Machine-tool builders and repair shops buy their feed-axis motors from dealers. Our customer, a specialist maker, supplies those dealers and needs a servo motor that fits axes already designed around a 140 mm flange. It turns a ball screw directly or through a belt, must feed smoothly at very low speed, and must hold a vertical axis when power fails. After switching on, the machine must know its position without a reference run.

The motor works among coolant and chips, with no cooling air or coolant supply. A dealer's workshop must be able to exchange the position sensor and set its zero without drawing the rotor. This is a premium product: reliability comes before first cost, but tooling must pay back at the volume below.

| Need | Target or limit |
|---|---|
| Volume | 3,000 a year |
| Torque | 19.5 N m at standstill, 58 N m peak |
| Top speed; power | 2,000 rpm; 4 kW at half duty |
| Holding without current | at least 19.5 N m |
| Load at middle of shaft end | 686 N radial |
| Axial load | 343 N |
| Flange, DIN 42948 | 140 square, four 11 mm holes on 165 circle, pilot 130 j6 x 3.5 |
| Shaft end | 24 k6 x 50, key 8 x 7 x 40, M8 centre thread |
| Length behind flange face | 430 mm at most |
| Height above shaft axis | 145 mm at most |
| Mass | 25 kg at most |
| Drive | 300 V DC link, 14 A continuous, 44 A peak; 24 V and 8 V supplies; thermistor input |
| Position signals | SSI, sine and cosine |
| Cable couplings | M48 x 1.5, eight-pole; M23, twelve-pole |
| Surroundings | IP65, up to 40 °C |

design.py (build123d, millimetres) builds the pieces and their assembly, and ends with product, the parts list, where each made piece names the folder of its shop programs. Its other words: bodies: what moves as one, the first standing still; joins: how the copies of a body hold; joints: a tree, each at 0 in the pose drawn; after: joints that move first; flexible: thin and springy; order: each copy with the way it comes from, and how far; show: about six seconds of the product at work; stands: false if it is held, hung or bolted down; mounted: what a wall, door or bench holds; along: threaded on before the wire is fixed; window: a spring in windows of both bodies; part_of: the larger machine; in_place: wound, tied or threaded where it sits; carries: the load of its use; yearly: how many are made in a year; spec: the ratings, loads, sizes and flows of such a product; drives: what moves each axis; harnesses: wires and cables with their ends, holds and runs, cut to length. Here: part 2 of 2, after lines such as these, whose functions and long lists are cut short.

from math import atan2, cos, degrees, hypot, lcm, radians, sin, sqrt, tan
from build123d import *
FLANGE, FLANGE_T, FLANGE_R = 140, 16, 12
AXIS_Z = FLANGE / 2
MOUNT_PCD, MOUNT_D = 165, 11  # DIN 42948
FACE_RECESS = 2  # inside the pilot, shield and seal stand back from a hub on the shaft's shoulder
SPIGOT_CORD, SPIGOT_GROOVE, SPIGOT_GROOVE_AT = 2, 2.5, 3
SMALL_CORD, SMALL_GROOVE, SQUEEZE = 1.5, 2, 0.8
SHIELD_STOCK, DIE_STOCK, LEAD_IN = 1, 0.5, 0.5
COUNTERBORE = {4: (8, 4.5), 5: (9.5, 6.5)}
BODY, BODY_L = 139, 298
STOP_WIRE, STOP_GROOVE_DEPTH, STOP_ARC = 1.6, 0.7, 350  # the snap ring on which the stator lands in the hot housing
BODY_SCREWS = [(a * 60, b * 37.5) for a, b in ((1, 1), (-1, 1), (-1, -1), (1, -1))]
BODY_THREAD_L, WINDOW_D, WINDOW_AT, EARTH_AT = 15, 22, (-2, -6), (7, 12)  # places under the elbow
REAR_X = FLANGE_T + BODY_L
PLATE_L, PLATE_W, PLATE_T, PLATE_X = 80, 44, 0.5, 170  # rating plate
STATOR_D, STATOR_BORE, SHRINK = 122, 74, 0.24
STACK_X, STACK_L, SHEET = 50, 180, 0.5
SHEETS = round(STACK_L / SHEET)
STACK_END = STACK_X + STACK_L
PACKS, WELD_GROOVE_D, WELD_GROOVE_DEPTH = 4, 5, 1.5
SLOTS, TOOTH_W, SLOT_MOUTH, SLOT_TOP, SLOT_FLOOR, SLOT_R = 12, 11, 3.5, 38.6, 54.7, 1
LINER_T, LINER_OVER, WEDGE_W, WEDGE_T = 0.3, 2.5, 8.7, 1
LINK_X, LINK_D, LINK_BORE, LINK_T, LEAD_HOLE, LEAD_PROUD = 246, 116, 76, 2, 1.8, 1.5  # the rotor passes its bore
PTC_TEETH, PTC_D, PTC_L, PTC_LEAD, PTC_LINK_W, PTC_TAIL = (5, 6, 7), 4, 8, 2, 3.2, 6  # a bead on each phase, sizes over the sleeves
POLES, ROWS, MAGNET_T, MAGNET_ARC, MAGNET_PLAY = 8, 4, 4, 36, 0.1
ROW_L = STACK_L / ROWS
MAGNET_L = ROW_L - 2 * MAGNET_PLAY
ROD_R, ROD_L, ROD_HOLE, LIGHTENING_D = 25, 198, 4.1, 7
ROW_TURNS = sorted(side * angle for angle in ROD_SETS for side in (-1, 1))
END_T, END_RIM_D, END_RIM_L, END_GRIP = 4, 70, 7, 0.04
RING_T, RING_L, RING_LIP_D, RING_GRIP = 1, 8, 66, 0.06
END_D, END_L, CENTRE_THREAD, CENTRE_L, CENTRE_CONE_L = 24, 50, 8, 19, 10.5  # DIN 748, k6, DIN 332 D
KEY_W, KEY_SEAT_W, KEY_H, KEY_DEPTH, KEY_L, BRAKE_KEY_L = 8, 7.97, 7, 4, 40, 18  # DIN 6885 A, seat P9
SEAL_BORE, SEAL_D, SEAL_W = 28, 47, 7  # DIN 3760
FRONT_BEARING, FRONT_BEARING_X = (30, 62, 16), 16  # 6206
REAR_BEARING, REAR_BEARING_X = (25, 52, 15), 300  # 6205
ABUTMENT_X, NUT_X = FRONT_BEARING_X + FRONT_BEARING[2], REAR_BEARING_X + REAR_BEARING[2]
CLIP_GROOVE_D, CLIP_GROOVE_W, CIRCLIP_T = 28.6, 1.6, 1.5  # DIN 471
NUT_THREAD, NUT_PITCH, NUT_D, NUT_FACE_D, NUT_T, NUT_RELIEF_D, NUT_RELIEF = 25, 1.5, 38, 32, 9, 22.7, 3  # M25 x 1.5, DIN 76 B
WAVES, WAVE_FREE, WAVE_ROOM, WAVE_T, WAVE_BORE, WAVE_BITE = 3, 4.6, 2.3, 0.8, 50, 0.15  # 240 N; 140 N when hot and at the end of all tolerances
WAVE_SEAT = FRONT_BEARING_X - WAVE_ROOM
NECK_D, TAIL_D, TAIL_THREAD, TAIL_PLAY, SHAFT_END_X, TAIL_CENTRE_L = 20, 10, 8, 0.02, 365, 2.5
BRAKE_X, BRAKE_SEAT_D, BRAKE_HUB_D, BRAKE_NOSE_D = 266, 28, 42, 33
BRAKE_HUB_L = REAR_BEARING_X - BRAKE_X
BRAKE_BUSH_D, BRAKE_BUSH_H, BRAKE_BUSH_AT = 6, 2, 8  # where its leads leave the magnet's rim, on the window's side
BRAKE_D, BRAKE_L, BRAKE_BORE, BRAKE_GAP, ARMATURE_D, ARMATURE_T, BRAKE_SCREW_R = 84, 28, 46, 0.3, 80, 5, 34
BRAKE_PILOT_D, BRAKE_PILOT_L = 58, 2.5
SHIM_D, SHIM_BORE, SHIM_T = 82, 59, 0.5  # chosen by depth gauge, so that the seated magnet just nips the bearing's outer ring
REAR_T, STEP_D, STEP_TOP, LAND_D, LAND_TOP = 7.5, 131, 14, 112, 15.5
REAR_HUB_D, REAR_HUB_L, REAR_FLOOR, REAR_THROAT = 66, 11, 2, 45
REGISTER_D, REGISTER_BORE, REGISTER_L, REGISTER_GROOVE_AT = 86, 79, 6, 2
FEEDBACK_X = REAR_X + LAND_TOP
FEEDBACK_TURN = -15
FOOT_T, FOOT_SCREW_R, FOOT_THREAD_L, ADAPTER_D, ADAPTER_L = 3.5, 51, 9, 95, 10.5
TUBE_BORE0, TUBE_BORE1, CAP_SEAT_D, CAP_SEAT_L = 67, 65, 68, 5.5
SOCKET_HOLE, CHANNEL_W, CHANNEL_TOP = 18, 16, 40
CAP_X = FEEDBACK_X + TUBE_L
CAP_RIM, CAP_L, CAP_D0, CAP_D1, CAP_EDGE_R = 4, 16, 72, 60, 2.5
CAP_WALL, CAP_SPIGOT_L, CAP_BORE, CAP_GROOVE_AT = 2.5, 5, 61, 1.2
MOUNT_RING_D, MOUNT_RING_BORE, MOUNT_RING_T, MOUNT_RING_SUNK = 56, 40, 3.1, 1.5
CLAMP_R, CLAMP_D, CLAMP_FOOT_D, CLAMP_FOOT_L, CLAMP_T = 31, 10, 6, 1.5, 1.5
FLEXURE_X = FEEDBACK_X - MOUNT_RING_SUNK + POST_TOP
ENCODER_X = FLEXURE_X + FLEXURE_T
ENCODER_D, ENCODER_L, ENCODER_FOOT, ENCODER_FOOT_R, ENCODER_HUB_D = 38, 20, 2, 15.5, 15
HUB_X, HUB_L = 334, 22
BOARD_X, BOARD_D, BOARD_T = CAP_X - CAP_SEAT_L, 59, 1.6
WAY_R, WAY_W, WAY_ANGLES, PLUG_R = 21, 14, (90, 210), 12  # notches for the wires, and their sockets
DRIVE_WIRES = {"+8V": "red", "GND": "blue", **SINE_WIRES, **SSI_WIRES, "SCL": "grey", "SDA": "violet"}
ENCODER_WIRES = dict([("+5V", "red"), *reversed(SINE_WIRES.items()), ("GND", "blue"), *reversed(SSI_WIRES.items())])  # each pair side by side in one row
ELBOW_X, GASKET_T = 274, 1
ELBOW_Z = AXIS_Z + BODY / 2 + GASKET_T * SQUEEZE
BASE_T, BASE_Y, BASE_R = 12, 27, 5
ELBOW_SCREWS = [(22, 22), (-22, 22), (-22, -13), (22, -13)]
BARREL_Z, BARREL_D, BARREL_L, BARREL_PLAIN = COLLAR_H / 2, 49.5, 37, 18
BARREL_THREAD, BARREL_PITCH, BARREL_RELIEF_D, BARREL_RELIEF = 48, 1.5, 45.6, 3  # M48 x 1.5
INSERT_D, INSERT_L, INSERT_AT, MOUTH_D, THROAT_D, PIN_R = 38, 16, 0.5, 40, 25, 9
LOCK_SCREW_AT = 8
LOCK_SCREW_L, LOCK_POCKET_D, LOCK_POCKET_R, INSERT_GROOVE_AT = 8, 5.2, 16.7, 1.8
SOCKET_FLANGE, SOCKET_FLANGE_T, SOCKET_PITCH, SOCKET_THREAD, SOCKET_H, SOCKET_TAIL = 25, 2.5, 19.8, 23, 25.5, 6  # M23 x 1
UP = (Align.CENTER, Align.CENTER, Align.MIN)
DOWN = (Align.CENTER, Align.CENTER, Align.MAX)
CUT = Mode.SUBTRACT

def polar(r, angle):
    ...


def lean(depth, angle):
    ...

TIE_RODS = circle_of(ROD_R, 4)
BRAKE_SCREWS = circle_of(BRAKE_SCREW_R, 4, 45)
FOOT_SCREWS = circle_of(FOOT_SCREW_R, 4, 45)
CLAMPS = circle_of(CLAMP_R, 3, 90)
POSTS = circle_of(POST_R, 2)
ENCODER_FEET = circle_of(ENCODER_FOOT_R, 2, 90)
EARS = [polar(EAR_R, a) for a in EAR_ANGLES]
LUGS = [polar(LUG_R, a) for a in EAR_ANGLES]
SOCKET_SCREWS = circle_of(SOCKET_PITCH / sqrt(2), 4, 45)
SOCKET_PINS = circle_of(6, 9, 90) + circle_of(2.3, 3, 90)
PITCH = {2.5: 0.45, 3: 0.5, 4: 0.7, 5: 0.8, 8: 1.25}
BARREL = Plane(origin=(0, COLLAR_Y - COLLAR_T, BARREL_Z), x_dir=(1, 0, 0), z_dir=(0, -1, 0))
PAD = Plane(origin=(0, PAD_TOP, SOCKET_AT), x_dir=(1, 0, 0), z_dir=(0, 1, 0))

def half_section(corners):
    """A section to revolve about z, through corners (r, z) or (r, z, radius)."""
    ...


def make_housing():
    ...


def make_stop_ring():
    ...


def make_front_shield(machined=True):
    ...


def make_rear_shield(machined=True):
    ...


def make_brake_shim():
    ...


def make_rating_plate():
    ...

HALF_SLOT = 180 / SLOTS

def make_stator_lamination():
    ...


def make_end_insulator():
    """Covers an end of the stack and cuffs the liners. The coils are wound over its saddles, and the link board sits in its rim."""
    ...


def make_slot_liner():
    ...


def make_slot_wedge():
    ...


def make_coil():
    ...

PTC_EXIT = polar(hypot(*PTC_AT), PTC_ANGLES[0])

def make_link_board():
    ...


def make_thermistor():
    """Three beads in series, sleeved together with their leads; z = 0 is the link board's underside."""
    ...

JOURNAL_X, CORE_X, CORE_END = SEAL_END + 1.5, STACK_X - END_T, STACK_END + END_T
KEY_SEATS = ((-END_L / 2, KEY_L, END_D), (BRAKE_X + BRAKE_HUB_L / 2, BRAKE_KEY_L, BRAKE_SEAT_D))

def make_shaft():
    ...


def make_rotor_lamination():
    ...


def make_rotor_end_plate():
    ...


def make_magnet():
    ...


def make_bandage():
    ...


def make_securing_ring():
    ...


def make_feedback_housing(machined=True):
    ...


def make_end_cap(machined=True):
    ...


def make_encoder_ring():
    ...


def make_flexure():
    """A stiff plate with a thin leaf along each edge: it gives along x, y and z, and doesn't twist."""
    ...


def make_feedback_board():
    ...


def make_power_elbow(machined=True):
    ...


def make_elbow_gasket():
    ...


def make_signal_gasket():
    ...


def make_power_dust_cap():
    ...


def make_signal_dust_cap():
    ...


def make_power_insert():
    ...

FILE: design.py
def make_signal_receptacle():
    thread, tail = SOCKET_THREAD / 2, SOCKET_HOLE / 2 - 0.15
    with BuildPart() as receptacle:
        with BuildSketch():
            RectangleRounded(SOCKET_FLANGE, SOCKET_FLANGE, 2.5)
            with Locations(*SOCKET_SCREWS):
                Circle(2.7 / 2, mode=CUT)
        extrude(amount=SOCKET_FLANGE_T)
        revolve(half_section([(0, -SOCKET_TAIL), (tail, -SOCKET_TAIL), (tail, 1), (thread - 0.5, 1), (thread - 0.5, 6), (thread, 6.5), (thread, SOCKET_H - 0.5),
                              (thread - 0.5, SOCKET_H), (thread - 1.5, SOCKET_H), (thread - 1.5, 14), (0, 14)]), Axis.Z)
        with Locations((0, 0, 14)), Locations(*SOCKET_PINS):
            Cylinder(0.5, 8, align=UP)
    return receptacle.part


def make_encoder_body():
    with BuildPart() as body:
        with Locations((0, 0, ENCODER_FOOT)):
            Cylinder(ENCODER_D / 2, ENCODER_L - ENCODER_FOOT, align=UP)
        chamfer(body.edges().sort_by(Axis.Z)[-1], 1)
        Hole(ENCODER_HUB_D / 2 + 0.05)
        with Locations(*ENCODER_FEET):
            Cylinder(3, ENCODER_FOOT, align=UP)
            Cylinder(3 / 2, 7, align=UP, mode=CUT)
    return body.part


def make_encoder_hub():
    with BuildPart() as hub:
        Cylinder(ENCODER_HUB_D / 2, HUB_L, align=UP)
        Hole(TAIL_D / 2)
        chamfer(hub.edges().filter_by(GeomType.CIRCLE).group_by(SortBy.RADIUS)[0], LEAD_IN)
    return hub.part


BRAKE_FACE_X = REAR_X - REAR_HUB_L - SHIM_T
BRAKE_MOUTH = (0, BRAKE_D / 2 + BRAKE_BUSH_H, -BRAKE_BUSH_AT)


def make_brake_magnet():
    with BuildPart() as magnet:
        Cylinder(BRAKE_D / 2, BRAKE_L, align=DOWN)
        chamfer(magnet.edges().filter_by(GeomType.CIRCLE), 1)
        CounterBoreHole(BRAKE_BORE / 2, BRAKE_PILOT_D / 2, BRAKE_PILOT_L)
        with Locations(*BRAKE_SCREWS):
            Cylinder(4 / 2, 11, align=DOWN, mode=CUT)
        with Locations(BRAKE_MOUTH), Locations(Plane.ZX):
            Cylinder(BRAKE_BUSH_D / 2, 2 * BRAKE_BUSH_H, align=DOWN)
    return magnet.part


def make_brake_armature():
    face, bore = BRAKE_FACE_X - BRAKE_L - BRAKE_GAP - BRAKE_X, BRAKE_SEAT_D / 2
    with BuildPart() as armature:
        revolve(half_section([(bore, LEAD_IN), (bore + LEAD_IN, 0), (BRAKE_HUB_D / 2, 0), (BRAKE_HUB_D / 2, face - ARMATURE_T), (ARMATURE_D / 2, face - ARMATURE_T),
                              (ARMATURE_D / 2, face), (BRAKE_HUB_D / 2, face), (BRAKE_HUB_D / 2, BRAKE_HUB_L - 2), (BRAKE_NOSE_D / 2, BRAKE_HUB_L - 2),
                              (BRAKE_NOSE_D / 2, BRAKE_HUB_L), (bore, BRAKE_HUB_L)]), Axis.Z)
        Box(KEY_W + 0.02, bore + KEY_H - KEY_DEPTH + 0.3, BRAKE_HUB_L, align=(Align.CENTER, Align.MIN, Align.MIN), mode=CUT)
    return armature.part


def bearing_ring(sizes, outer):
    """One half of a sealed ball bearing; the outer half holds the balls, between seals that stand back from the faces."""
    bore, rim, width = sizes[0] / 2, sizes[1] / 2, sizes[2]
    split, shoulder, edge = bore + 0.32 * (rim - bore), rim - 0.28 * (rim - bore), 1
    if outer:
        half = [(split + 0.05, 0.4), (shoulder, 0.4), (shoulder, 0), (rim, 0, edge)]
    else:
        half = [(bore, 0, edge), (split, 0)]
    with BuildPart() as ring:
        revolve(half_section(half + [(r, width - z, *rest) for r, z, *rest in half[::-1]]), Axis.Z)
        with Locations((0, 0, width / 2)):
            Torus((bore + rim) / 2, 0.29 * (rim - bore) + 0.02 * (not outer), mode=Mode.ADD if outer else CUT)
    return ring.part


def make_shaft_seal():
    lip, rim = SEAL_BORE / 2 - 0.15, SEAL_D / 2 + 0.1
    with BuildPart() as seal:
        revolve(half_section([(rim, 0), (rim, SEAL_W - 0.8), (rim - 0.8, SEAL_W), (lip + 1, SEAL_W), (lip + 1, 4.5), (lip, 3), (lip, 2.4), (lip + 1, 1.2),
                              (lip + 3, 1.2), (lip + 3, SEAL_W - 2), (rim - 2, SEAL_W - 2), (rim - 2, 0)]), Axis.Z)
    return seal.part


def make_wave_spring():
    # Drawn nearly as fitted, not at its free height
    height = WAVE_ROOM + 2 * WAVE_BITE - WAVE_T
    rims = [Edge.make_spline([Vector(*polar(r, a), height * (1 - cos(radians(WAVES * a))) / 2) for a in range(0, 360, 9)], periodic=True)
            for r in (WAVE_BORE / 2, FRONT_BEARING[1] / 2 - 0.5)]
    with BuildPart() as spring:
        add(Solid.extrude(Face.make_surface_from_curves(*rims), (0, 0, WAVE_T)))
    return spring.part


def make_circlip():
    with BuildPart() as clip:
        with BuildSketch():
            with Locations((0, -0.7)):
                Circle(CLIP_GROOVE_D / 2 + 2.8)
            with Locations((0, 16.5)):
                RectangleRounded(12, 5, 1.5)
                Rectangle(2.5, 8, mode=CUT)
                with GridLocations(7, 0, 2, 1):
                    Circle(1, mode=CUT)
            Circle(CLIP_GROOVE_D / 2, mode=CUT)
        extrude(amount=CIRCLIP_T)
    return clip.part


def parallel_key(length):
    with BuildPart() as key:
        with BuildSketch():
            SlotOverall(length, KEY_W)
        extrude(amount=KEY_H)
        chamfer(key.edges().filter_by(Plane.XY), 0.3)
    return key.part


def o_ring(seat_d, cord):
    """As fitted: midway between the groove's root and the bore."""
    with BuildPart() as ring:
        Torus((seat_d - cord * SQUEEZE) / 2, cord / 2)
    return ring.part


def shank(d, length):
    return [(0, -length), (0.38 * d, -length), (d / 2, 0.12 * d - length), (d / 2, 0)]


def cap_screw(d, length):
    head, key = {3: (5.5, 2.5), 4: (7, 3), 5: (8.5, 4)}[d]
    with BuildPart() as screw:
        revolve(half_section([*shank(d, length), (head / 2, 0), (head / 2, 0.9 * d), (head / 2 - 0.08 * d, d), (0, d)]), Axis.Z)
        with BuildSketch(Plane.XY.offset(d)):
            RegularPolygon(key / 2, 6, major_radius=False)
        extrude(amount=-0.55 * d, mode=CUT)
    return screw.part


def pan_screw(d, length):
    head, high = {2.5: (5, 2.1), 3: (5.6, 2.4), 4: (8, 3.1)}[d]
    with BuildPart() as screw:
        revolve(half_section([*shank(d, length), (head / 2, 0), (head / 2, high, high / 2), (0, high)]), Axis.Z)
        with BuildSketch(Plane.XY.offset(high)):
            Rectangle(head / 2, d / 5)
            Rectangle(d / 5, head / 2)
        extrude(amount=-0.6 * high, mode=CUT)
    return screw.part


def make_lock_screw():
    with BuildPart() as screw:
        revolve(half_section([*shank(5, LOCK_SCREW_L), (0, 0)]), Axis.Z)
        with BuildSketch():
            RegularPolygon(2.5 / 2, 6, major_radius=False)
        extrude(amount=-2, mode=CUT)
    return screw.part


def make_tie_rod():
    with BuildPart() as rod:
        Cylinder(4 / 2, ROD_L, align=DOWN)
        chamfer(rod.edges().filter_by(GeomType.CIRCLE), 0.45)
    return rod.part


def make_bearing_nut():
    bore, rim, face = NUT_THREAD / 2, NUT_D / 2, NUT_FACE_D / 2
    with BuildPart() as ring:
        revolve(half_section([(bore, 0), (face, 0), (rim, lean(rim - face, 30)), (rim, NUT_T, 0.5), (bore, NUT_T)]), Axis.Z)
        with PolarLocations(rim, 4):
            Box(4, 5, NUT_T, align=UP, mode=CUT)
    return ring.part


def nut(d, flats, high):
    with BuildPart() as hexagon:
        with BuildSketch():
            RegularPolygon(flats / 2, 6, major_radius=False)
        extrude(amount=high)
        revolve(half_section([(d / 2, 0), (flats / 2, 0), (flats / 2 + high * 0.8, high / 2), (flats / 2, high), (d / 2, high)]), Axis.Z, mode=Mode.INTERSECT)
    return hexagon.part


def washer(bore, outside, thick, split=0):
    with BuildPart() as ring:
        Cylinder(outside / 2, thick, align=UP)
        Hole(bore / 2)
        if split:
            Box(outside, split, thick, align=(Align.MIN, Align.CENTER, Align.MIN), mode=CUT)
    return ring.part


def make_servo_clamp():
    with BuildPart() as clamp:
        Cylinder(CLAMP_D / 2, CLAMP_T, align=UP)
        Cylinder(CLAMP_FOOT_D / 2, CLAMP_FOOT_L, align=DOWN)
        Hole(3.2 / 2)
    return clamp.part


# ---------------------------------------------------------------- Places


def on_axis(x, turn=0):
    """Puts a piece's z along the shaft at x; its y points up unless it is turned."""
    return Pos(x, 0, AXIS_Z) * Location(Plane.YZ) * Rot(0, 0, turn)


def spot(place, *point):
    return [round(v, 2) for v in (place * Pos(*point)).position]


def way(place, *direction):
    return [round(v, 4) for v in (place * Pos(*direction)).position - place.position]


def copies(name, count):
    return [f"{name}-{k + 1}" for k in range(count)]


FLIP = Rot(180, 0, 0)
SLOT_ANGLES = [HALF_SLOT + 360 * k / SLOTS for k in range(SLOTS)]
SHAFT = on_axis(0, 180)
KEYS = [SHAFT * Pos(0, d / 2 - KEY_DEPTH, z) * Location(Plane.ZX) for z, _, d in KEY_SEATS]
ELBOW = Pos(ELBOW_X, 0, ELBOW_Z)
MOUTH = ELBOW * Location(BARREL)
FEEDBACK = on_axis(FEEDBACK_X, FEEDBACK_TURN)
SOCKET = FEEDBACK * Location(PAD) * Pos(0, 0, GASKET_T * SQUEEZE)
BOARD = on_axis(BOARD_X, FEEDBACK_TURN)
BRAKE_BACK, LINK = on_axis(BRAKE_FACE_X), on_axis(LINK_X)
ENCODER_LEAD = on_axis(ENCODER_X + ENCODER_L - 5, FEEDBACK_TURN + WAY_ANGLES[1])
BITE = GASKET_T * (1 - SQUEEZE) / 2
RING_X = END_T + END_RIM_L + RING_T
WASHER_M5, SPRING_WASHER_M4, LUG_GAUGE = (5.3, 10, 1), (4.3, 9, 0.5), 0.8
LOCK_WASHER_M5, LOCK_WASHER_M8 = (5.1, 9.2, 1.2, 0.6), (8.1, 14.8, 2, 1)
EARTH = Pos(ELBOW_X, 0, AXIS_Z + BODY / 2) * Pos(*EARTH_AT)
# Place along the shaft and angle of each tile; once magnetised, north and south alternate round each row
TILES = [(STACK_X + row * ROW_L + MAGNET_PLAY, 360 * k / POLES + turn) for row, turn in enumerate(ROW_TURNS) for k in range(POLES)]


def rotor_sheet_place(k):
    """The sheets of the two rear rows lie face down."""
    turn = ROW_TURNS[k * ROWS // SHEETS]
    return on_axis(STACK_X + k * SHEET, turn) if turn < 0 else on_axis(STACK_X + (k + 1) * SHEET, turn) * FLIP


if __name__ == "__main__":
    stator_lamination, rotor_lamination, magnet = make_stator_lamination(), make_rotor_lamination(), make_magnet()
    slot_liner, slot_wedge, end_insulator, coil = make_slot_liner(), make_slot_wedge(), make_end_insulator(), make_coil()
    end_plate, securing_ring, tie_rod, servo_clamp = make_rotor_end_plate(), make_securing_ring(), make_tie_rod(), make_servo_clamp()
    shield_screw, rod_nut, shield_o_ring = cap_screw(5, 20), nut(4, 7, 3.2), o_ring(STATOR_D, SPIGOT_CORD)
    assembly = Compound(children=[
        on_axis(FLANGE_T) * make_housing(),  # Housing-1
        on_axis(STACK_END + STOP_WIRE / 2) * make_stop_ring(),  # Stop ring-1
        on_axis(0) * make_front_shield(),  # Front shield-1
        on_axis(REAR_X) * make_rear_shield(),  # Rear shield-1
        *[on_axis(COUNTERBORE[5][1]) * Pos(*p) * FLIP * shield_screw for p in BODY_SCREWS],  # Shield screw
        *[on_axis(REAR_X + REAR_T) * Pos(*p) * shield_screw for p in BODY_SCREWS],  # Shield screw
        on_axis(FLANGE_T + SPIGOT_GROOVE_AT + SPIGOT_GROOVE / 2) * shield_o_ring,  # Shield O-ring-1
        on_axis(REAR_X - SPIGOT_GROOVE_AT - SPIGOT_GROOVE / 2) * shield_o_ring,  # Shield O-ring-2
        Pos(PLATE_X, BODY / 2, AXIS_Z) * Rot(-90, 0, 0) * make_rating_plate(),  # Rating plate-1
        *[on_axis(STACK_X + k * SHEET, 360 / PACKS * (k * PACKS // SHEETS + 2)) * stator_lamination for k in range(SHEETS)],  # Stator lamination
        on_axis(STACK_X) * FLIP * end_insulator,  # End insulator-1
        on_axis(STACK_END) * end_insulator,  # End insulator-2
        *[on_axis(STACK_X - LINER_OVER, a) * slot_liner for a in SLOT_ANGLES],  # Slot liner
        *[on_axis(STACK_X, a - HALF_SLOT) * coil for a in SLOT_ANGLES],  # Coil
        *[on_axis(STACK_X - LINER_OVER, a) * Pos(SLOT_TOP, 0) * slot_wedge for a in SLOT_ANGLES],  # Slot wedge
        LINK * make_thermistor(),  # Thermistor-1
        LINK * make_link_board(),  # Link board-1
        SHAFT * make_shaft(),  # Shaft-1
        KEYS[0] * parallel_key(KEY_L),  # Drive key-1
        KEYS[1] * parallel_key(BRAKE_KEY_L),  # Brake key-1
        *[rotor_sheet_place(k) * rotor_lamination for k in range(SHEETS)],  # Rotor lamination
        on_axis(STACK_X) * FLIP * end_plate,  # Rotor end plate-1
        on_axis(STACK_END) * end_plate,  # Rotor end plate-2
        *[on_axis(STACK_X + (STACK_L + ROD_L) / 2) * Pos(*p) * tie_rod for p in TIE_RODS],  # Tie rod
        *[on_axis(CORE_X) * Pos(*p) * FLIP * rod_nut for p in TIE_RODS],  # Tie rod nut
        *[on_axis(CORE_END) * Pos(*p) * rod_nut for p in TIE_RODS],  # Tie rod nut
        *[on_axis(*tile) * magnet for tile in TILES],  # Magnet
        on_axis(STACK_X) * make_bandage(),  # Bandage-1
        on_axis(STACK_X - RING_X) * securing_ring,  # Securing ring-1
        on_axis(STACK_END + RING_X) * FLIP * securing_ring,  # Securing ring-2
        on_axis(FACE_RECESS) * make_shaft_seal(),  # Shaft seal-1
        on_axis(FRONT_BEARING_X - CIRCLIP_T) * make_circlip(),  # Circlip-1
        on_axis(FRONT_BEARING_X) * bearing_ring(FRONT_BEARING, False),  # Front bearing inner-1
        on_axis(FRONT_BEARING_X) * bearing_ring(FRONT_BEARING, True),  # Front bearing outer-1
        on_axis(WAVE_SEAT - WAVE_BITE) * make_wave_spring(),  # Wave spring-1
        SHAFT * Pos(0, 0, BRAKE_X) * make_brake_armature(),  # Brake armature-1
        BRAKE_BACK * make_brake_magnet(),  # Brake magnet-1
        BRAKE_BACK * make_brake_shim(),  # Brake shim-1
        *[on_axis(FEEDBACK_X - COUNTERBORE[4][1]) * Pos(*p) * cap_screw(4, 30) for p in BRAKE_SCREWS],  # Brake screw
        on_axis(REAR_BEARING_X) * bearing_ring(REAR_BEARING, False),  # Rear bearing inner-1
        on_axis(REAR_BEARING_X) * bearing_ring(REAR_BEARING, True),  # Rear bearing outer-1
        on_axis(NUT_X) * make_bearing_nut(),  # Bearing nut-1
        on_axis(FEEDBACK_X - MOUNT_RING_SUNK) * make_encoder_ring(),  # Encoder ring-1
        *[on_axis(FEEDBACK_X - MOUNT_RING_SUNK + MOUNT_RING_T) * Pos(*p) * servo_clamp for p in CLAMPS],  # Servo clamp
        *[on_axis(FEEDBACK_X - MOUNT_RING_SUNK + MOUNT_RING_T + CLAMP_T) * Pos(*p) * cap_screw(3, 8) for p in CLAMPS],  # Clamp screw
        on_axis(FLEXURE_X) * make_flexure(),  # Flexure-1
        *[on_axis(ENCODER_X) * Pos(*p) * pan_screw(3, 6) for p in POSTS],  # Flexure screw
        *[on_axis(FLEXURE_X) * Pos(*p) * FLIP * pan_screw(3, 6) for p in ENCODER_FEET],  # Encoder screw
        on_axis(ENCODER_X) * make_encoder_body(),  # Encoder body-1
        on_axis(HUB_X) * make_encoder_hub(),  # Encoder hub-1
        on_axis(HUB_X + HUB_L) * washer(*LOCK_WASHER_M8),  # Encoder washer-1
        on_axis(HUB_X + HUB_L + LOCK_WASHER_M8[2]) * nut(TAIL_THREAD, 13, 6.8),  # Encoder nut-1
        on_axis(FEEDBACK_X + REGISTER_GROOVE_AT + SMALL_GROOVE / 2) * o_ring(REGISTER_D, SMALL_CORD),  # Feedback O-ring-1
        FEEDBACK * make_feedback_housing(),  # Feedback housing-1
        *[FEEDBACK * Pos(*p, FOOT_T) * washer(*WASHER_M5) for p in FOOT_SCREWS],  # Adapter washer
        *[FEEDBACK * Pos(*p, FOOT_T + WASHER_M5[2]) * washer(*LOCK_WASHER_M5) for p in FOOT_SCREWS],  # Adapter lock washer
        *[FEEDBACK * Pos(*p, FOOT_T + WASHER_M5[2] + LOCK_WASHER_M5[2]) * cap_screw(5, 12) for p in FOOT_SCREWS],  # Adapter screw
        BOARD * make_feedback_board(),  # Feedback board-1
        *[BOARD * Pos(*p, BOARD_T) * pan_screw(3, 6) for p in LUGS],  # Board screw
        on_axis(CAP_X - CAP_GROOVE_AT - SMALL_GROOVE / 2) * o_ring(CAP_SEAT_D, SMALL_CORD),  # Cap O-ring-1
        on_axis(CAP_X, FEEDBACK_TURN) * make_end_cap(),  # End cap-1
        *[on_axis(CAP_X + CAP_RIM, FEEDBACK_TURN) * Pos(*p) * cap_screw(4, 12) for p in EARS],  # Cap screw
        SOCKET * Pos(0, 0, BITE - GASKET_T) * make_signal_gasket(),  # Signal gasket-1
        SOCKET * make_signal_receptacle(),  # Signal receptacle-1
        *[SOCKET * Pos(*p, SOCKET_FLANGE_T) * pan_screw(2.5, 8) for p in SOCKET_SCREWS],  # Receptacle screw
        SOCKET * Pos(0, 0, SOCKET_H) * make_signal_dust_cap(),  # Signal dust cap-1
        ELBOW * Pos(0, 0, BITE - GASKET_T) * make_elbow_gasket(),  # Elbow gasket-1

        ELBOW * make_power_elbow(),  # Power elbow-1
        *[ELBOW * Pos(*p, BASE_T) * cap_screw(4, 18) for p in ELBOW_SCREWS],  # Elbow screw
        EARTH * Pos(0, 0, LUG_GAUGE) * washer(*SPRING_WASHER_M4),  # Earth washer-1
        EARTH * Pos(0, 0, LUG_GAUGE + SPRING_WASHER_M4[2]) * pan_screw(4, 6),  # Earth screw-1
        MOUTH * Pos(0, 0, INSERT_AT) * make_power_insert(),  # Power insert-1
        MOUTH * Pos(0, 0, INSERT_AT + INSERT_GROOVE_AT + SMALL_GROOVE / 2) * o_ring(INSERT_D, SMALL_CORD),  # Insert O-ring-1
        MOUTH * Pos(0, LOCK_POCKET_R + LOCK_SCREW_L, LOCK_SCREW_AT) * Rot(-90, 0, 0) * make_lock_screw(),  # Lock screw-1
        MOUTH * Pos(0, 0, BARREL_L) * make_power_dust_cap(),  # Power dust cap-1
    ])

# ---------------------------------------------------------------- Product

BLACK, FRONT, REAR, ABOVE, BELOW = "#202422 paint", [-1, 0, 0], [1, 0, 0], [0, 0, 1], [0, 0, -1]
BRAKE = "permanent-magnet holding brake 22 N m, 24 V 17 W, with matched hub and PTFE leads"
ENCODER = "hollow-shaft optical absolute multiturn encoder 38 x 10, SSI by RS-422 and 1024 sine periods, 5 V 0.1 A, rated 115 C"
# Both bearings have FKM lips and polyurea grease for 150 C; C3 leaves them play on their tight journals
BEARING_6206 = "ball bearing 6206-2RS C3 30x62x16, high-temperature grade"
BEARING_6205 = "ball bearing 6205-2RS C3 25x52x15, high-temperature grade"
STATOR_SHEETS, ROTOR_SHEETS, MAGNETS = copies("Stator lamination", SHEETS), copies("Rotor lamination", SHEETS), copies("Magnet", ROWS * POLES)


def made(folder, material, finish, **more):
    return {"folder": folder, "material": material, "finish": finish, **more}


def female(size, points, z0, z1):
    return [{"male": False, "d": size, "pitch": PITCH[size], "from": [*p, z0], "to": [*p, z1]} for p in points]


def put(names, source=None, travel=30):
    step = {"put": [names] if isinstance(names, str) else names}
    return {**step, "from": source, "travel": travel} if source else step


def over_the_edge(angle):
    """Through a notch of the feedback board and back down toward its socket."""
    return [spot(BOARD, *polar(r, angle), z) for r, z in ((WAY_R + 4, 0), (WAY_R + 3, 9), (WAY_R - 4, 15))]


def in_elbow(*points):
    return [spot(ELBOW, *point) for point in points]


def pin_to_pin(wires, one, other):
    return [[net, f"{one}.{k + 1}", f"{other}.{k + 1}", f"AWG28 PTFE {colour}", 0.12 if k < 2 else 0.01] for k, (net, colour) in enumerate(wires.items())]


product = {
    "name": "AC servo motor, 140 mm flange",
    "yearly": 3000,
    "pieces": {
        "Housing": made("housing", "aluminium 6063-T6", BLACK),
        "Stop ring": made("stop_ring", "stainless spring steel 301", "stainless steel", flexible=True),
        "Front shield": made("front_shield", "aluminium A356", BLACK),
        "Rear shield": made("rear_shield", "aluminium A356", BLACK),
        "Brake shim": made("brake_shim", "stainless steel 304", "stainless steel"),
        "Rating plate": made("rating_plate", "aluminium 5052-H32", "aluminium"),
        "Stator lamination": made("stator_lamination", "electrical steel M400-50A", "steel"),
        "Slot liner": made("slot_liner", "PET", "ivory plastic"),  # the film is faced with aramid paper for class F
        "Slot wedge": made("slot_wedge", "PET", "ivory plastic"),
        "End insulator": made("end_insulator", "PPS-GF40", "black plastic"),
        "Coil": made("coil", "copper", "copper", flexible=True),
        "Link board": made("link_board", "FR4", "green plastic"),
        "Shaft": made("shaft", "steel C45", "steel"),
        "Rotor lamination": made("rotor_lamination", "electrical steel M400-50A", "steel"),
        "Rotor end plate": made("rotor_end_plate", "aluminium 6061-T6", "aluminium"),
        "Securing ring": made("securing_ring", "stainless steel 304", "stainless steel"),
        "Encoder ring": made("encoder_ring", "aluminium 6061-T6", "aluminium"),
        "Flexure": made("flexure", "stainless spring steel 301", "stainless steel"),
        "Feedback housing": made("feedback_housing", "aluminium A380", BLACK),
        "Feedback board": made("feedback_board", "FR4", "green plastic"),
        "End cap": made("end_cap", "aluminium A380", BLACK),
        "Signal dust cap": made("signal_dust_cap", "LDPE", "#303433 plastic", flexible=True),
        "Power elbow": made("power_elbow", "aluminium A356", BLACK),
        "Elbow gasket": made("elbow_gasket", "rubber FKM", "black rubber"),
        "Power dust cap": made("power_dust_cap", "LDPE", "#303433 plastic", flexible=True),
        "Magnet": {"bought": f"NdFeB arc magnet N35UH, R32 x 4 x {MAGNET_L:g}, 36 degrees, radial grain, unmagnetised", "material": "NdFeB", "finish": "nickel", "grams": 28.5},
        "Bandage": {"bought": "epoxy glass banding tape 20 x 0.15, two layers", "material": "GFRP", "finish": "#c9c08a plastic", "grams": 25},
        "Thermistor": {"bought": "triple PTC thermistor 130 C, DIN 44082, sleeved for reinforced insulation (4 kV), PTFE leads", "finish": "blue plastic", "grams": 3},
        "Front bearing inner": {"bought": BEARING_6206, "material": "steel", "finish": "steel", "grams": 65},
        "Front bearing outer": {"bought": BEARING_6206, "material": "steel", "finish": "steel", "grams": 135},
        "Rear bearing inner": {"bought": BEARING_6205, "material": "steel", "finish": "steel", "grams": 45},
        "Rear bearing outer": {"bought": BEARING_6205, "material": "steel", "finish": "steel", "grams": 85},
        "Wave spring": {"bought": f"wave spring washer 61 x {WAVE_BORE} x {WAVE_T} for bearing 6206, 105 N/mm, FREE {WAVE_FREE}", "material": "spring steel", "finish": "blackened steel", "flexible": True, "grams": 6},
        "Shaft seal": {"bought": "radial shaft seal DIN 3760 A 28x47x7 FKM", "material": "rubber FKM", "finish": "black rubber", "grams": 12},
        "Circlip": {"bought": "circlip DIN 471 30x1.5", "material": "spring steel", "finish": "blackened steel", "flexible": True, "grams": 3},
        "Bearing nut": {"bought": "slotted round nut M25x1.5, 38 x 9, all-metal self-locking", "material": "steel", "finish": "blackened steel", "grams": 38,
                        "threads": [{"male": False, "d": NUT_THREAD, "pitch": NUT_PITCH, "from": [0, 0, 0], "to": [0, 0, NUT_T]}]},
        "Drive key": {"bought": "parallel key DIN 6885 A 8x7x40", "material": "steel C45", "finish": "steel"},
        "Brake key": {"bought": "parallel key DIN 6885 A 8x7x18", "material": "steel C45", "finish": "steel"},
        "Brake magnet": {"bought": BRAKE, "material": "steel", "finish": "zinc steel", "grams": 830, "threads": female(4, BRAKE_SCREWS, 0, -11)},
        "Brake armature": {"bought": BRAKE, "material": "steel", "finish": "blackened steel", "grams": 260},
        "Encoder body": {"bought": ENCODER, "material": "aluminium", "finish": "aluminium", "grams": 55, "threads": female(3, ENCODER_FEET, 0, 7)},
        "Encoder hub": {"bought": ENCODER, "material": "stainless steel", "finish": "stainless steel", "grams": 18},
        "Power insert": {"bought": "sealed connector insert 38, 4 power pins 46 A 500 V and 4 signal pins, clip-in crimp contacts, PE spring to the shell", "material": "PBT-GF30 V0", "finish": "grey plastic", "grams": 40},
        "Signal receptacle": {"bought": "M23 signal receptacle, 12 pins, square flange 25, IP67", "material": "zinc", "finish": BLACK, "grams": 40},
        "Signal gasket": {"bought": "flat gasket for M23 square flange, 1 thick", "material": "rubber FKM", "finish": "black rubber"},
        "Shield O-ring": {"bought": "ORING 118x2", "material": "rubber FKM"},
        "Feedback O-ring": {"bought": "ORING 83x1.5", "material": "rubber FKM"},
        "Cap O-ring": {"bought": "ORING 65x1.5", "material": "rubber FKM"},
        "Insert O-ring": {"bought": "ORING 35x1.5", "material": "rubber FKM"},
        "Shield screw": {"bought": "ISO4762 M5x20", "finish": "blackened steel"},
        "Adapter screw": {"bought": "ISO4762 M5x12", "finish": "blackened steel"},
        "Adapter washer": {"bought": "ISO7089 M5", "finish": "blackened steel"},
        "Adapter lock washer": {"bought": "split lock washer DIN 127 B 5", "material": "steel", "finish": "blackened steel"},
        "Brake screw": {"bought": "ISO4762 M4x30"},
        "Elbow screw": {"bought": "ISO4762 M4x18", "finish": "blackened steel"},
        "Cap screw": {"bought": "ISO4762 M4x12", "finish": "blackened steel"},
        "Clamp screw": {"bought": "ISO4762 M3x8"},
        "Earth screw": {"bought": "ISO7045 M4x6"},
        "Earth washer": {"bought": "DIN137 M4"},
        "Encoder screw": {"bought": "ISO7045 M3x6"},
        "Board screw": {"bought": "ISO7045 M3x6"},
        "Receptacle screw": {"bought": "ISO7045 M2.5x8", "finish": "blackened steel"},
        "Flexure screw": {"bought": "ISO7045 M3x6"},
        "Lock screw": {"bought": f"ISO4026 M5x{LOCK_SCREW_L}", "finish": "blackened steel"},
        "Tie rod": {"bought": f"ROD M4x{ROD_L}"},
        "Tie rod nut": {"bought": "ISO4032 M4"},
        "Encoder washer": {"bought": "split lock washer DIN 127 B 8", "material": "steel", "finish": "zinc steel"},
        "Encoder nut": {"bought": "ISO4032 M8"},
        "Servo clamp": {"bought": "synchro clamp 10 for M3", "material": "stainless steel", "finish": "stainless steel", "grams": 1},
    },
    "bodies": {
        "stator": ["Housing-1"],
        "rotor": ["Shaft-1", "Drive key-1", "Brake key-1", *ROTOR_SHEETS, *MAGNETS, *copies("Rotor end plate", 2), *copies("Tie rod", 4), *copies("Tie rod nut", 8),
                  "Bandage-1", *copies("Securing ring", 2), "Circlip-1", "Bearing nut-1", "Front bearing inner-1", "Rear bearing inner-1", "Brake armature-1",
                  "Encoder hub-1", "Encoder washer-1", "Encoder nut-1"],
    },
    "joins": [
        # Every screw and nut without a spring washer is set with thread locker
        *[[sheet, following, "weld"] for sheet, following in zip(STATOR_SHEETS, STATOR_SHEETS[1:])],  # four laser seams, without filler
        *[[sheet, "Housing-1", "press"] for sheet in STATOR_SHEETS],  # shrunk
        *[[sheet, "Shaft-1", "press"] for sheet in ROTOR_SHEETS + copies("Rotor end plate", 2)],
        *[[liner, STATOR_SHEETS[0], "glue"] for liner in copies("Slot liner", SLOTS)],
        *[[part, liner, "glue"] for name in ("Coil", "Slot wedge") for part, liner in zip(copies(name, SLOTS), copies("Slot liner", SLOTS))],
        ["End insulator-1", STATOR_SHEETS[0], "glue"],
        ["End insulator-2", STATOR_SHEETS[-1], "glue"],
        *[[part, "Link board-1", "glue"] for part in ("End insulator-2", "Thermistor-1")],
        *[[lead, "Link board-1", "solder"] for lead in copies("Coil", SLOTS)],
        *[[tile, ROTOR_SHEETS[round((k // POLES + 0.5) * ROW_L / SHEET)], "glue"] for k, tile in enumerate(MAGNETS)],
        *[["Bandage-1", tile, "glue"] for tile in MAGNETS],
        *[[ring, "Bandage-1", "press"] for ring in copies("Securing ring", 2)],
        # The bandage's epoxy cures with the rings on
        *[[ring, plate, "glue"] for ring, plate in zip(copies("Securing ring", 2), copies("Rotor end plate", 2))],
        *[[part, "Shaft-1", "press"] for part in ("Front bearing inner-1", "Rear bearing inner-1", "Drive key-1", "Brake key-1")],
        ["Shaft seal-1", "Front shield-1", "press"],
        ["Rating plate-1", "Housing-1", "glue"],
        ["Power dust cap-1", "Power elbow-1", "press"],
        ["Signal dust cap-1", "Signal receptacle-1", "press"],
    ],
    "joints": [{"name": "shaft", "type": "hinge", "on": "stator", "moves": "rotor", "at": [FRONT_BEARING_X + FRONT_BEARING[2] / 2, 0, AXIS_Z], "axis": REAR}],
    # 64 turns a phase and 3 mWb a pole give 1.39 N m/A, hot and skewed: 14 A at standstill torque; 253 V peak between phases, cold at 2000 rpm
    "drives": [{"joint": "shaft", "by": ["Coil-1", "Magnet-1"], "rated": 19.5, "peak": 58, "speed": 12000, "brake": True}],
    # Supplies, all from the drive in the machine's cabinet, which also holds the stop circuit:
    #   U, V, W  300 V link, 14 A, 44 A peak: power insert, harness Power, link board J1, twelve coils in star
    #   PE       power insert, harness Power, earth screw on a bare spot of the housing; shields and covers meet it on bare faces, the elbow by its screws and the insert's spring
    #   B+, B-   24 V, 0.7 A: power insert, harness Power, the brake magnet's own leads
    #   T1, T2   the drive's thermistor input: power insert, harness Power, three beads in series; neither pair shares a board with the phases
    #   +8V      0.12 A: signal receptacle, harness Signal, feedback board J1; its regulator gives +5V to the memory and, by J2 and harness Encoder, to the encoder
    "harnesses": [
        # The leads get their crimp contacts, of the M40 range, on the bench. Their loop in the elbow lets them reach 55 mm out of the barrel, where the
        # contacts clip into the insert or are released from it. The brake runs too hot for a plug: its own leads go to the insert in one length.
        {"name": "Power", "after": "Elbow screw-4",
         "ends": {"plug": {"on": "Power elbow-1", "drawn": "Power insert-1", "by": "M40 8", "at": spot(MOUTH, 0, 0, INSERT_AT), "out": [0, 1, 0], "fitted_in_place": True},
                  "phases": {"board": "Link board-1", "ref": "J1", "out": REAR, "after": "Link board-1"},
                  "sensor": {"on": "Thermistor-1", "by": "lead", "at": spot(LINK, *PTC_EXIT, PTC_TAIL), "out": REAR, "after": "Link board-1"},
                  "brake": {"on": "Brake magnet-1", "by": "lead", "at": spot(BRAKE_BACK, *BRAKE_MOUTH), "out": ABOVE},
                  "earth": {"on": "Earth screw-1", "by": "ring M4", "at": spot(EARTH, 0, 0, 0), "out": [0, -1, 0], "row": ABOVE, "after": "Earth screw-1"}},
         # Silicone in the window keeps the loop away from the brake's armature, and holds the brake's leads too short to reach it
         "holds": {"fork": {"at": spot(ELBOW, 2, -11, 18), "along": BELOW},
                   "window": {"by": "glue", "on": "Housing-1", "at": spot(ELBOW, -1, -13.5, -3), "along": BELOW, "after": "Earth screw-1"},
                   "bore": {"at": spot(ELBOW, -1, -13.5, -11), "along": BELOW}},
         "runs": [["plug", 110, *in_elbow((-5, -20, 21), (-6, -3, 16), (-5, 10, 20), (-3, 13, 31), (0, 3, 41), (2, -9, 35)), "fork", 22, "window", 8, "bore", 29, "phases"],
                  ["fork", 26, "earth"],
                  {"via": ["bore", 62, spot(LINK, *polar(54, 115), 27), spot(LINK, *polar(52, 142), 22), "sensor"], "cover": "white sleeve"},
                  {"via": ["bore", 36, spot(BRAKE_BACK, *polar(53, 97), -18), "brake"], "cover": "sleeve"}],
         "wires": [*[[net, f"plug.{k + 1}", f"phases.{k + 1}", f"2.5 mm2 PTFE 600 V {colour}", 14] for k, (net, colour) in enumerate(zip("UVW", ("brown", "black", "grey")))],
                   ["PE", "plug.4", "earth.1", "2.5 mm2 PTFE 600 V green-yellow"],
                   ["B+", "plug.5", "brake.1", "AWG20 PTFE 600 V red", 0.7], ["B-", "plug.6", "brake.2", "AWG20 PTFE 600 V blue", 0.7],
                   ["T1", "plug.7", "sensor.1", "AWG26 PTFE 600 V white", 0.01], ["T2", "plug.8", "sensor.2", "AWG26 PTFE 600 V yellow", 0.01]]},
        # At the board these two end in latched crimp plugs for 125 C: Datamate M80-8881205 and M80-8881005, gold contacts for AWG 24 to 28
        {"name": "Signal", "after": "Board screw-3",
         "ends": {"plug": {"on": "Signal receptacle-1", "by": "solder", "at": spot(SOCKET, 0, 0, -SOCKET_TAIL), "out": way(SOCKET, 0, 0, -1), "after": "Signal receptacle-1",
                           "pins": {str(k + 1): spot(SOCKET, *pin, -SOCKET_TAIL) for k, pin in enumerate(SOCKET_PINS)}},
                  "board": {"board": "Feedback board-1", "ref": "J1"}},
         "runs": [["plug", 50, *over_the_edge(WAY_ANGLES[0]), "board"]],
         "wires": pin_to_pin(DRIVE_WIRES, "plug", "board")},
        {"name": "Encoder", "after": "Board screw-3",
         "ends": {"encoder": {"on": "Encoder body-1", "by": "lead", "at": spot(ENCODER_LEAD, ENCODER_D / 2, 0, 0), "out": way(ENCODER_LEAD, 1, 0, 0)},
                  "board": {"board": "Feedback board-1", "ref": "J2"}},
         "runs": [["encoder", 48, *over_the_edge(WAY_ANGLES[1]), "board"]],
         "wires": pin_to_pin(ENCODER_WIRES, "encoder", "board")},
    ],
    "order": [
        {"group": "wound stator", "steps": [
            # The sheets are stacked on a mandrel with blades in the slots, pressed, and welded into one core before anything else goes on
            put(STATOR_SHEETS[0]),
            *[put(sheet, REAR, 2) for sheet in STATOR_SHEETS[1:]],
            put(copies("Slot liner", SLOTS), REAR, 190),
            put("End insulator-1", FRONT),
            put("End insulator-2", REAR),
            {"put": copies("Coil", SLOTS), "in_place": "wound"},
            put(copies("Slot wedge", SLOTS), FRONT, 200),
            put("Thermistor-1", REAR),
            put("Link board-1", REAR),
        ]},
        {"group": "rear shield", "steps": [
            put("Rear shield-1"),
            put(["Rear bearing inner-1", "Rear bearing outer-1"], FRONT),
            put(["Shield O-ring-2", "Brake shim-1"], FRONT),
            put(["Brake magnet-1", "Brake armature-1"], FRONT),
            put(copies("Brake screw", 4), REAR, 45),
            put("Feedback O-ring-1", REAR),
        ]},
        {"group": "rotor", "steps": [
            # The sheets are stacked and drawn up on a sliding mandrel and heated to 180 C, which opens their bore by 0.07.
            # The cold shaft goes in with one quick stroke of the press and pushes the mandrel out ahead of it; the core shrinks on.
            put("Rotor end plate-1"),
            *[put(sheet, REAR, 2) for sheet in ROTOR_SHEETS],
            put("Rotor end plate-2", REAR),
            put(copies("Tie rod", 4), REAR, 210),
            put(copies("Tie rod nut", 8)[:4], FRONT),
            put(copies("Tie rod nut", 8)[4:], REAR),
            put("Shaft-1", FRONT, 340),
            *[put(tile, way(on_axis(0), *polar(1, angle)), 10) for tile, (_, angle) in zip(MAGNETS, TILES)],
            {"put": ["Bandage-1"], "in_place": "wound"},
            put("Securing ring-1", FRONT, 110),
            put("Securing ring-2", REAR, 140),
            put("Brake key-1", BELOW),
            # The banded rotor is balanced with putty inside the end plates' rims, and then magnetised in an eight-pole fixture
            put(["Front bearing inner-1", "Front bearing outer-1"], FRONT, 90),
            put("Circlip-1", FRONT, 70),
            # The rear bearing is pressed on by its inner ring; the brake's key and gap lie open to eye and feeler gauge
            put("@rear shield", REAR, 110),
            put("Bearing nut-1", REAR, 60),
        ]},
        {"group": "insert", "steps": [put("Power insert-1"), put("Insert O-ring-1", [0, 1, 0])]},
        {"group": "front shield", "steps": [put("Front shield-1"), put(["Shield O-ring-1", "Wave spring-1"], REAR)]},
        {"group": "encoder", "steps": [
            put(["Encoder body-1", "Encoder hub-1"]),
            put("Flexure-1", FRONT),
            put(copies("Encoder screw", 2), FRONT),
        ]},
        {"group": "signal receptacle", "steps": [put("Signal receptacle-1"), put("Signal gasket-1", way(SOCKET, 0, 0, -1))]},
        {"group": "cap", "steps": [put("End cap-1"), put("Cap O-ring-1", FRONT)]},
        put("Housing-1"),
        {"put": ["Stop ring-1"], "in_place": "opened"},  # squeezed into the bore from the rear, it springs open in its groove
        put("@wound stator", FRONT, 250),
        put("@front shield", FRONT),
        put(copies("Shield screw", 8)[:4], FRONT),
        put("@rotor", REAR, 380),  # guided between centres; the brake's leads are drawn up through the open window as the shield closes
        put(copies("Shield screw", 8)[4:], REAR),
        put("Earth washer-1", ABOVE),
        put("Earth screw-1", ABOVE),
        put("Elbow gasket-1", ABOVE),
        put("Power elbow-1", ABOVE),
        put(copies("Elbow screw", 4), ABOVE, 65),
        put("@insert", [0, -1, 0], 50),
        put("Lock screw-1", ABOVE),
        put("Shaft seal-1", FRONT, 65),
        put("Encoder ring-1", REAR, 45),
        put(copies("Servo clamp", len(CLAMPS)), REAR),
        put(copies("Clamp screw", len(CLAMPS)), REAR),
        put("@encoder", REAR, 40),
        put(copies("Flexure screw", 2), REAR),
        put("Encoder washer-1", REAR),
        put("Encoder nut-1", REAR),
        put("Feedback housing-1", REAR, 45),
        put(copies("Adapter washer", 4), REAR),
        put(copies("Adapter lock washer", 4), REAR),
        put(copies("Adapter screw", 4), REAR),
        put("@signal receptacle", way(SOCKET, 0, 0, 1)),
        put(copies("Receptacle screw", 4), way(SOCKET, 0, 0, 1), 35),
        put("Feedback board-1", REAR),
        put(copies("Board screw", 3), REAR),
        put("@cap", REAR),
        put(copies("Cap screw", 3), REAR),
        put("Rating plate-1", [0, 1, 0]),
        put("Drive key-1", BELOW),
        put("Power dust cap-1", [0, -1, 0]),
        put("Signal dust cap-1", way(SOCKET, 0, 0, 1)),
    ],
    "show": [{"move": {"shaft": 90}, "seconds": 0.8}, {"move": {"shaft": -90}, "seconds": 1}, {"move": {"shaft": 1080}, "seconds": 2.7, "steady": True}, {"move": {"shaft": 0}, "seconds": 1.5}],
    "carries": [{"on": ["Shaft-1"], "newtons": 686}],
    "stands": False,
    "mounted": ["Front shield-1"],
    "part_of": "machine tool feed axis",
    "spec": {
        "grams": 22000,
        # 4 kW is standstill torque at top speed, in intermittent duty (S3 50%, IEC 60034-1): 330 W of loss, against 210 W that the frame
        # sheds without end. Run without pause (S1) at top speed, iron loss leaves about 14 N m and 2.9 kW.
        "volts": 300, "watts": 4000, "ip": 65,
        "mates": [["Front shield-1", f"PCD {MOUNT_PCD}"], ["Shaft-1", f"M{CENTRE_THREAD}"], ["Power elbow-1", f"M{BARREL_THREAD}x{BARREL_PITCH}"]],
        "loads": [{"on": "Shaft-1", "newtons": 686, "way": BELOW, "at": [-END_L / 2, 0, AXIS_Z]}, {"on": "Shaft-1", "newtons": 343, "way": REAR, "at": [-END_L, 0, AXIS_Z]},
                  {"joint": "shaft", "newton_metres": 58}],
    },
}
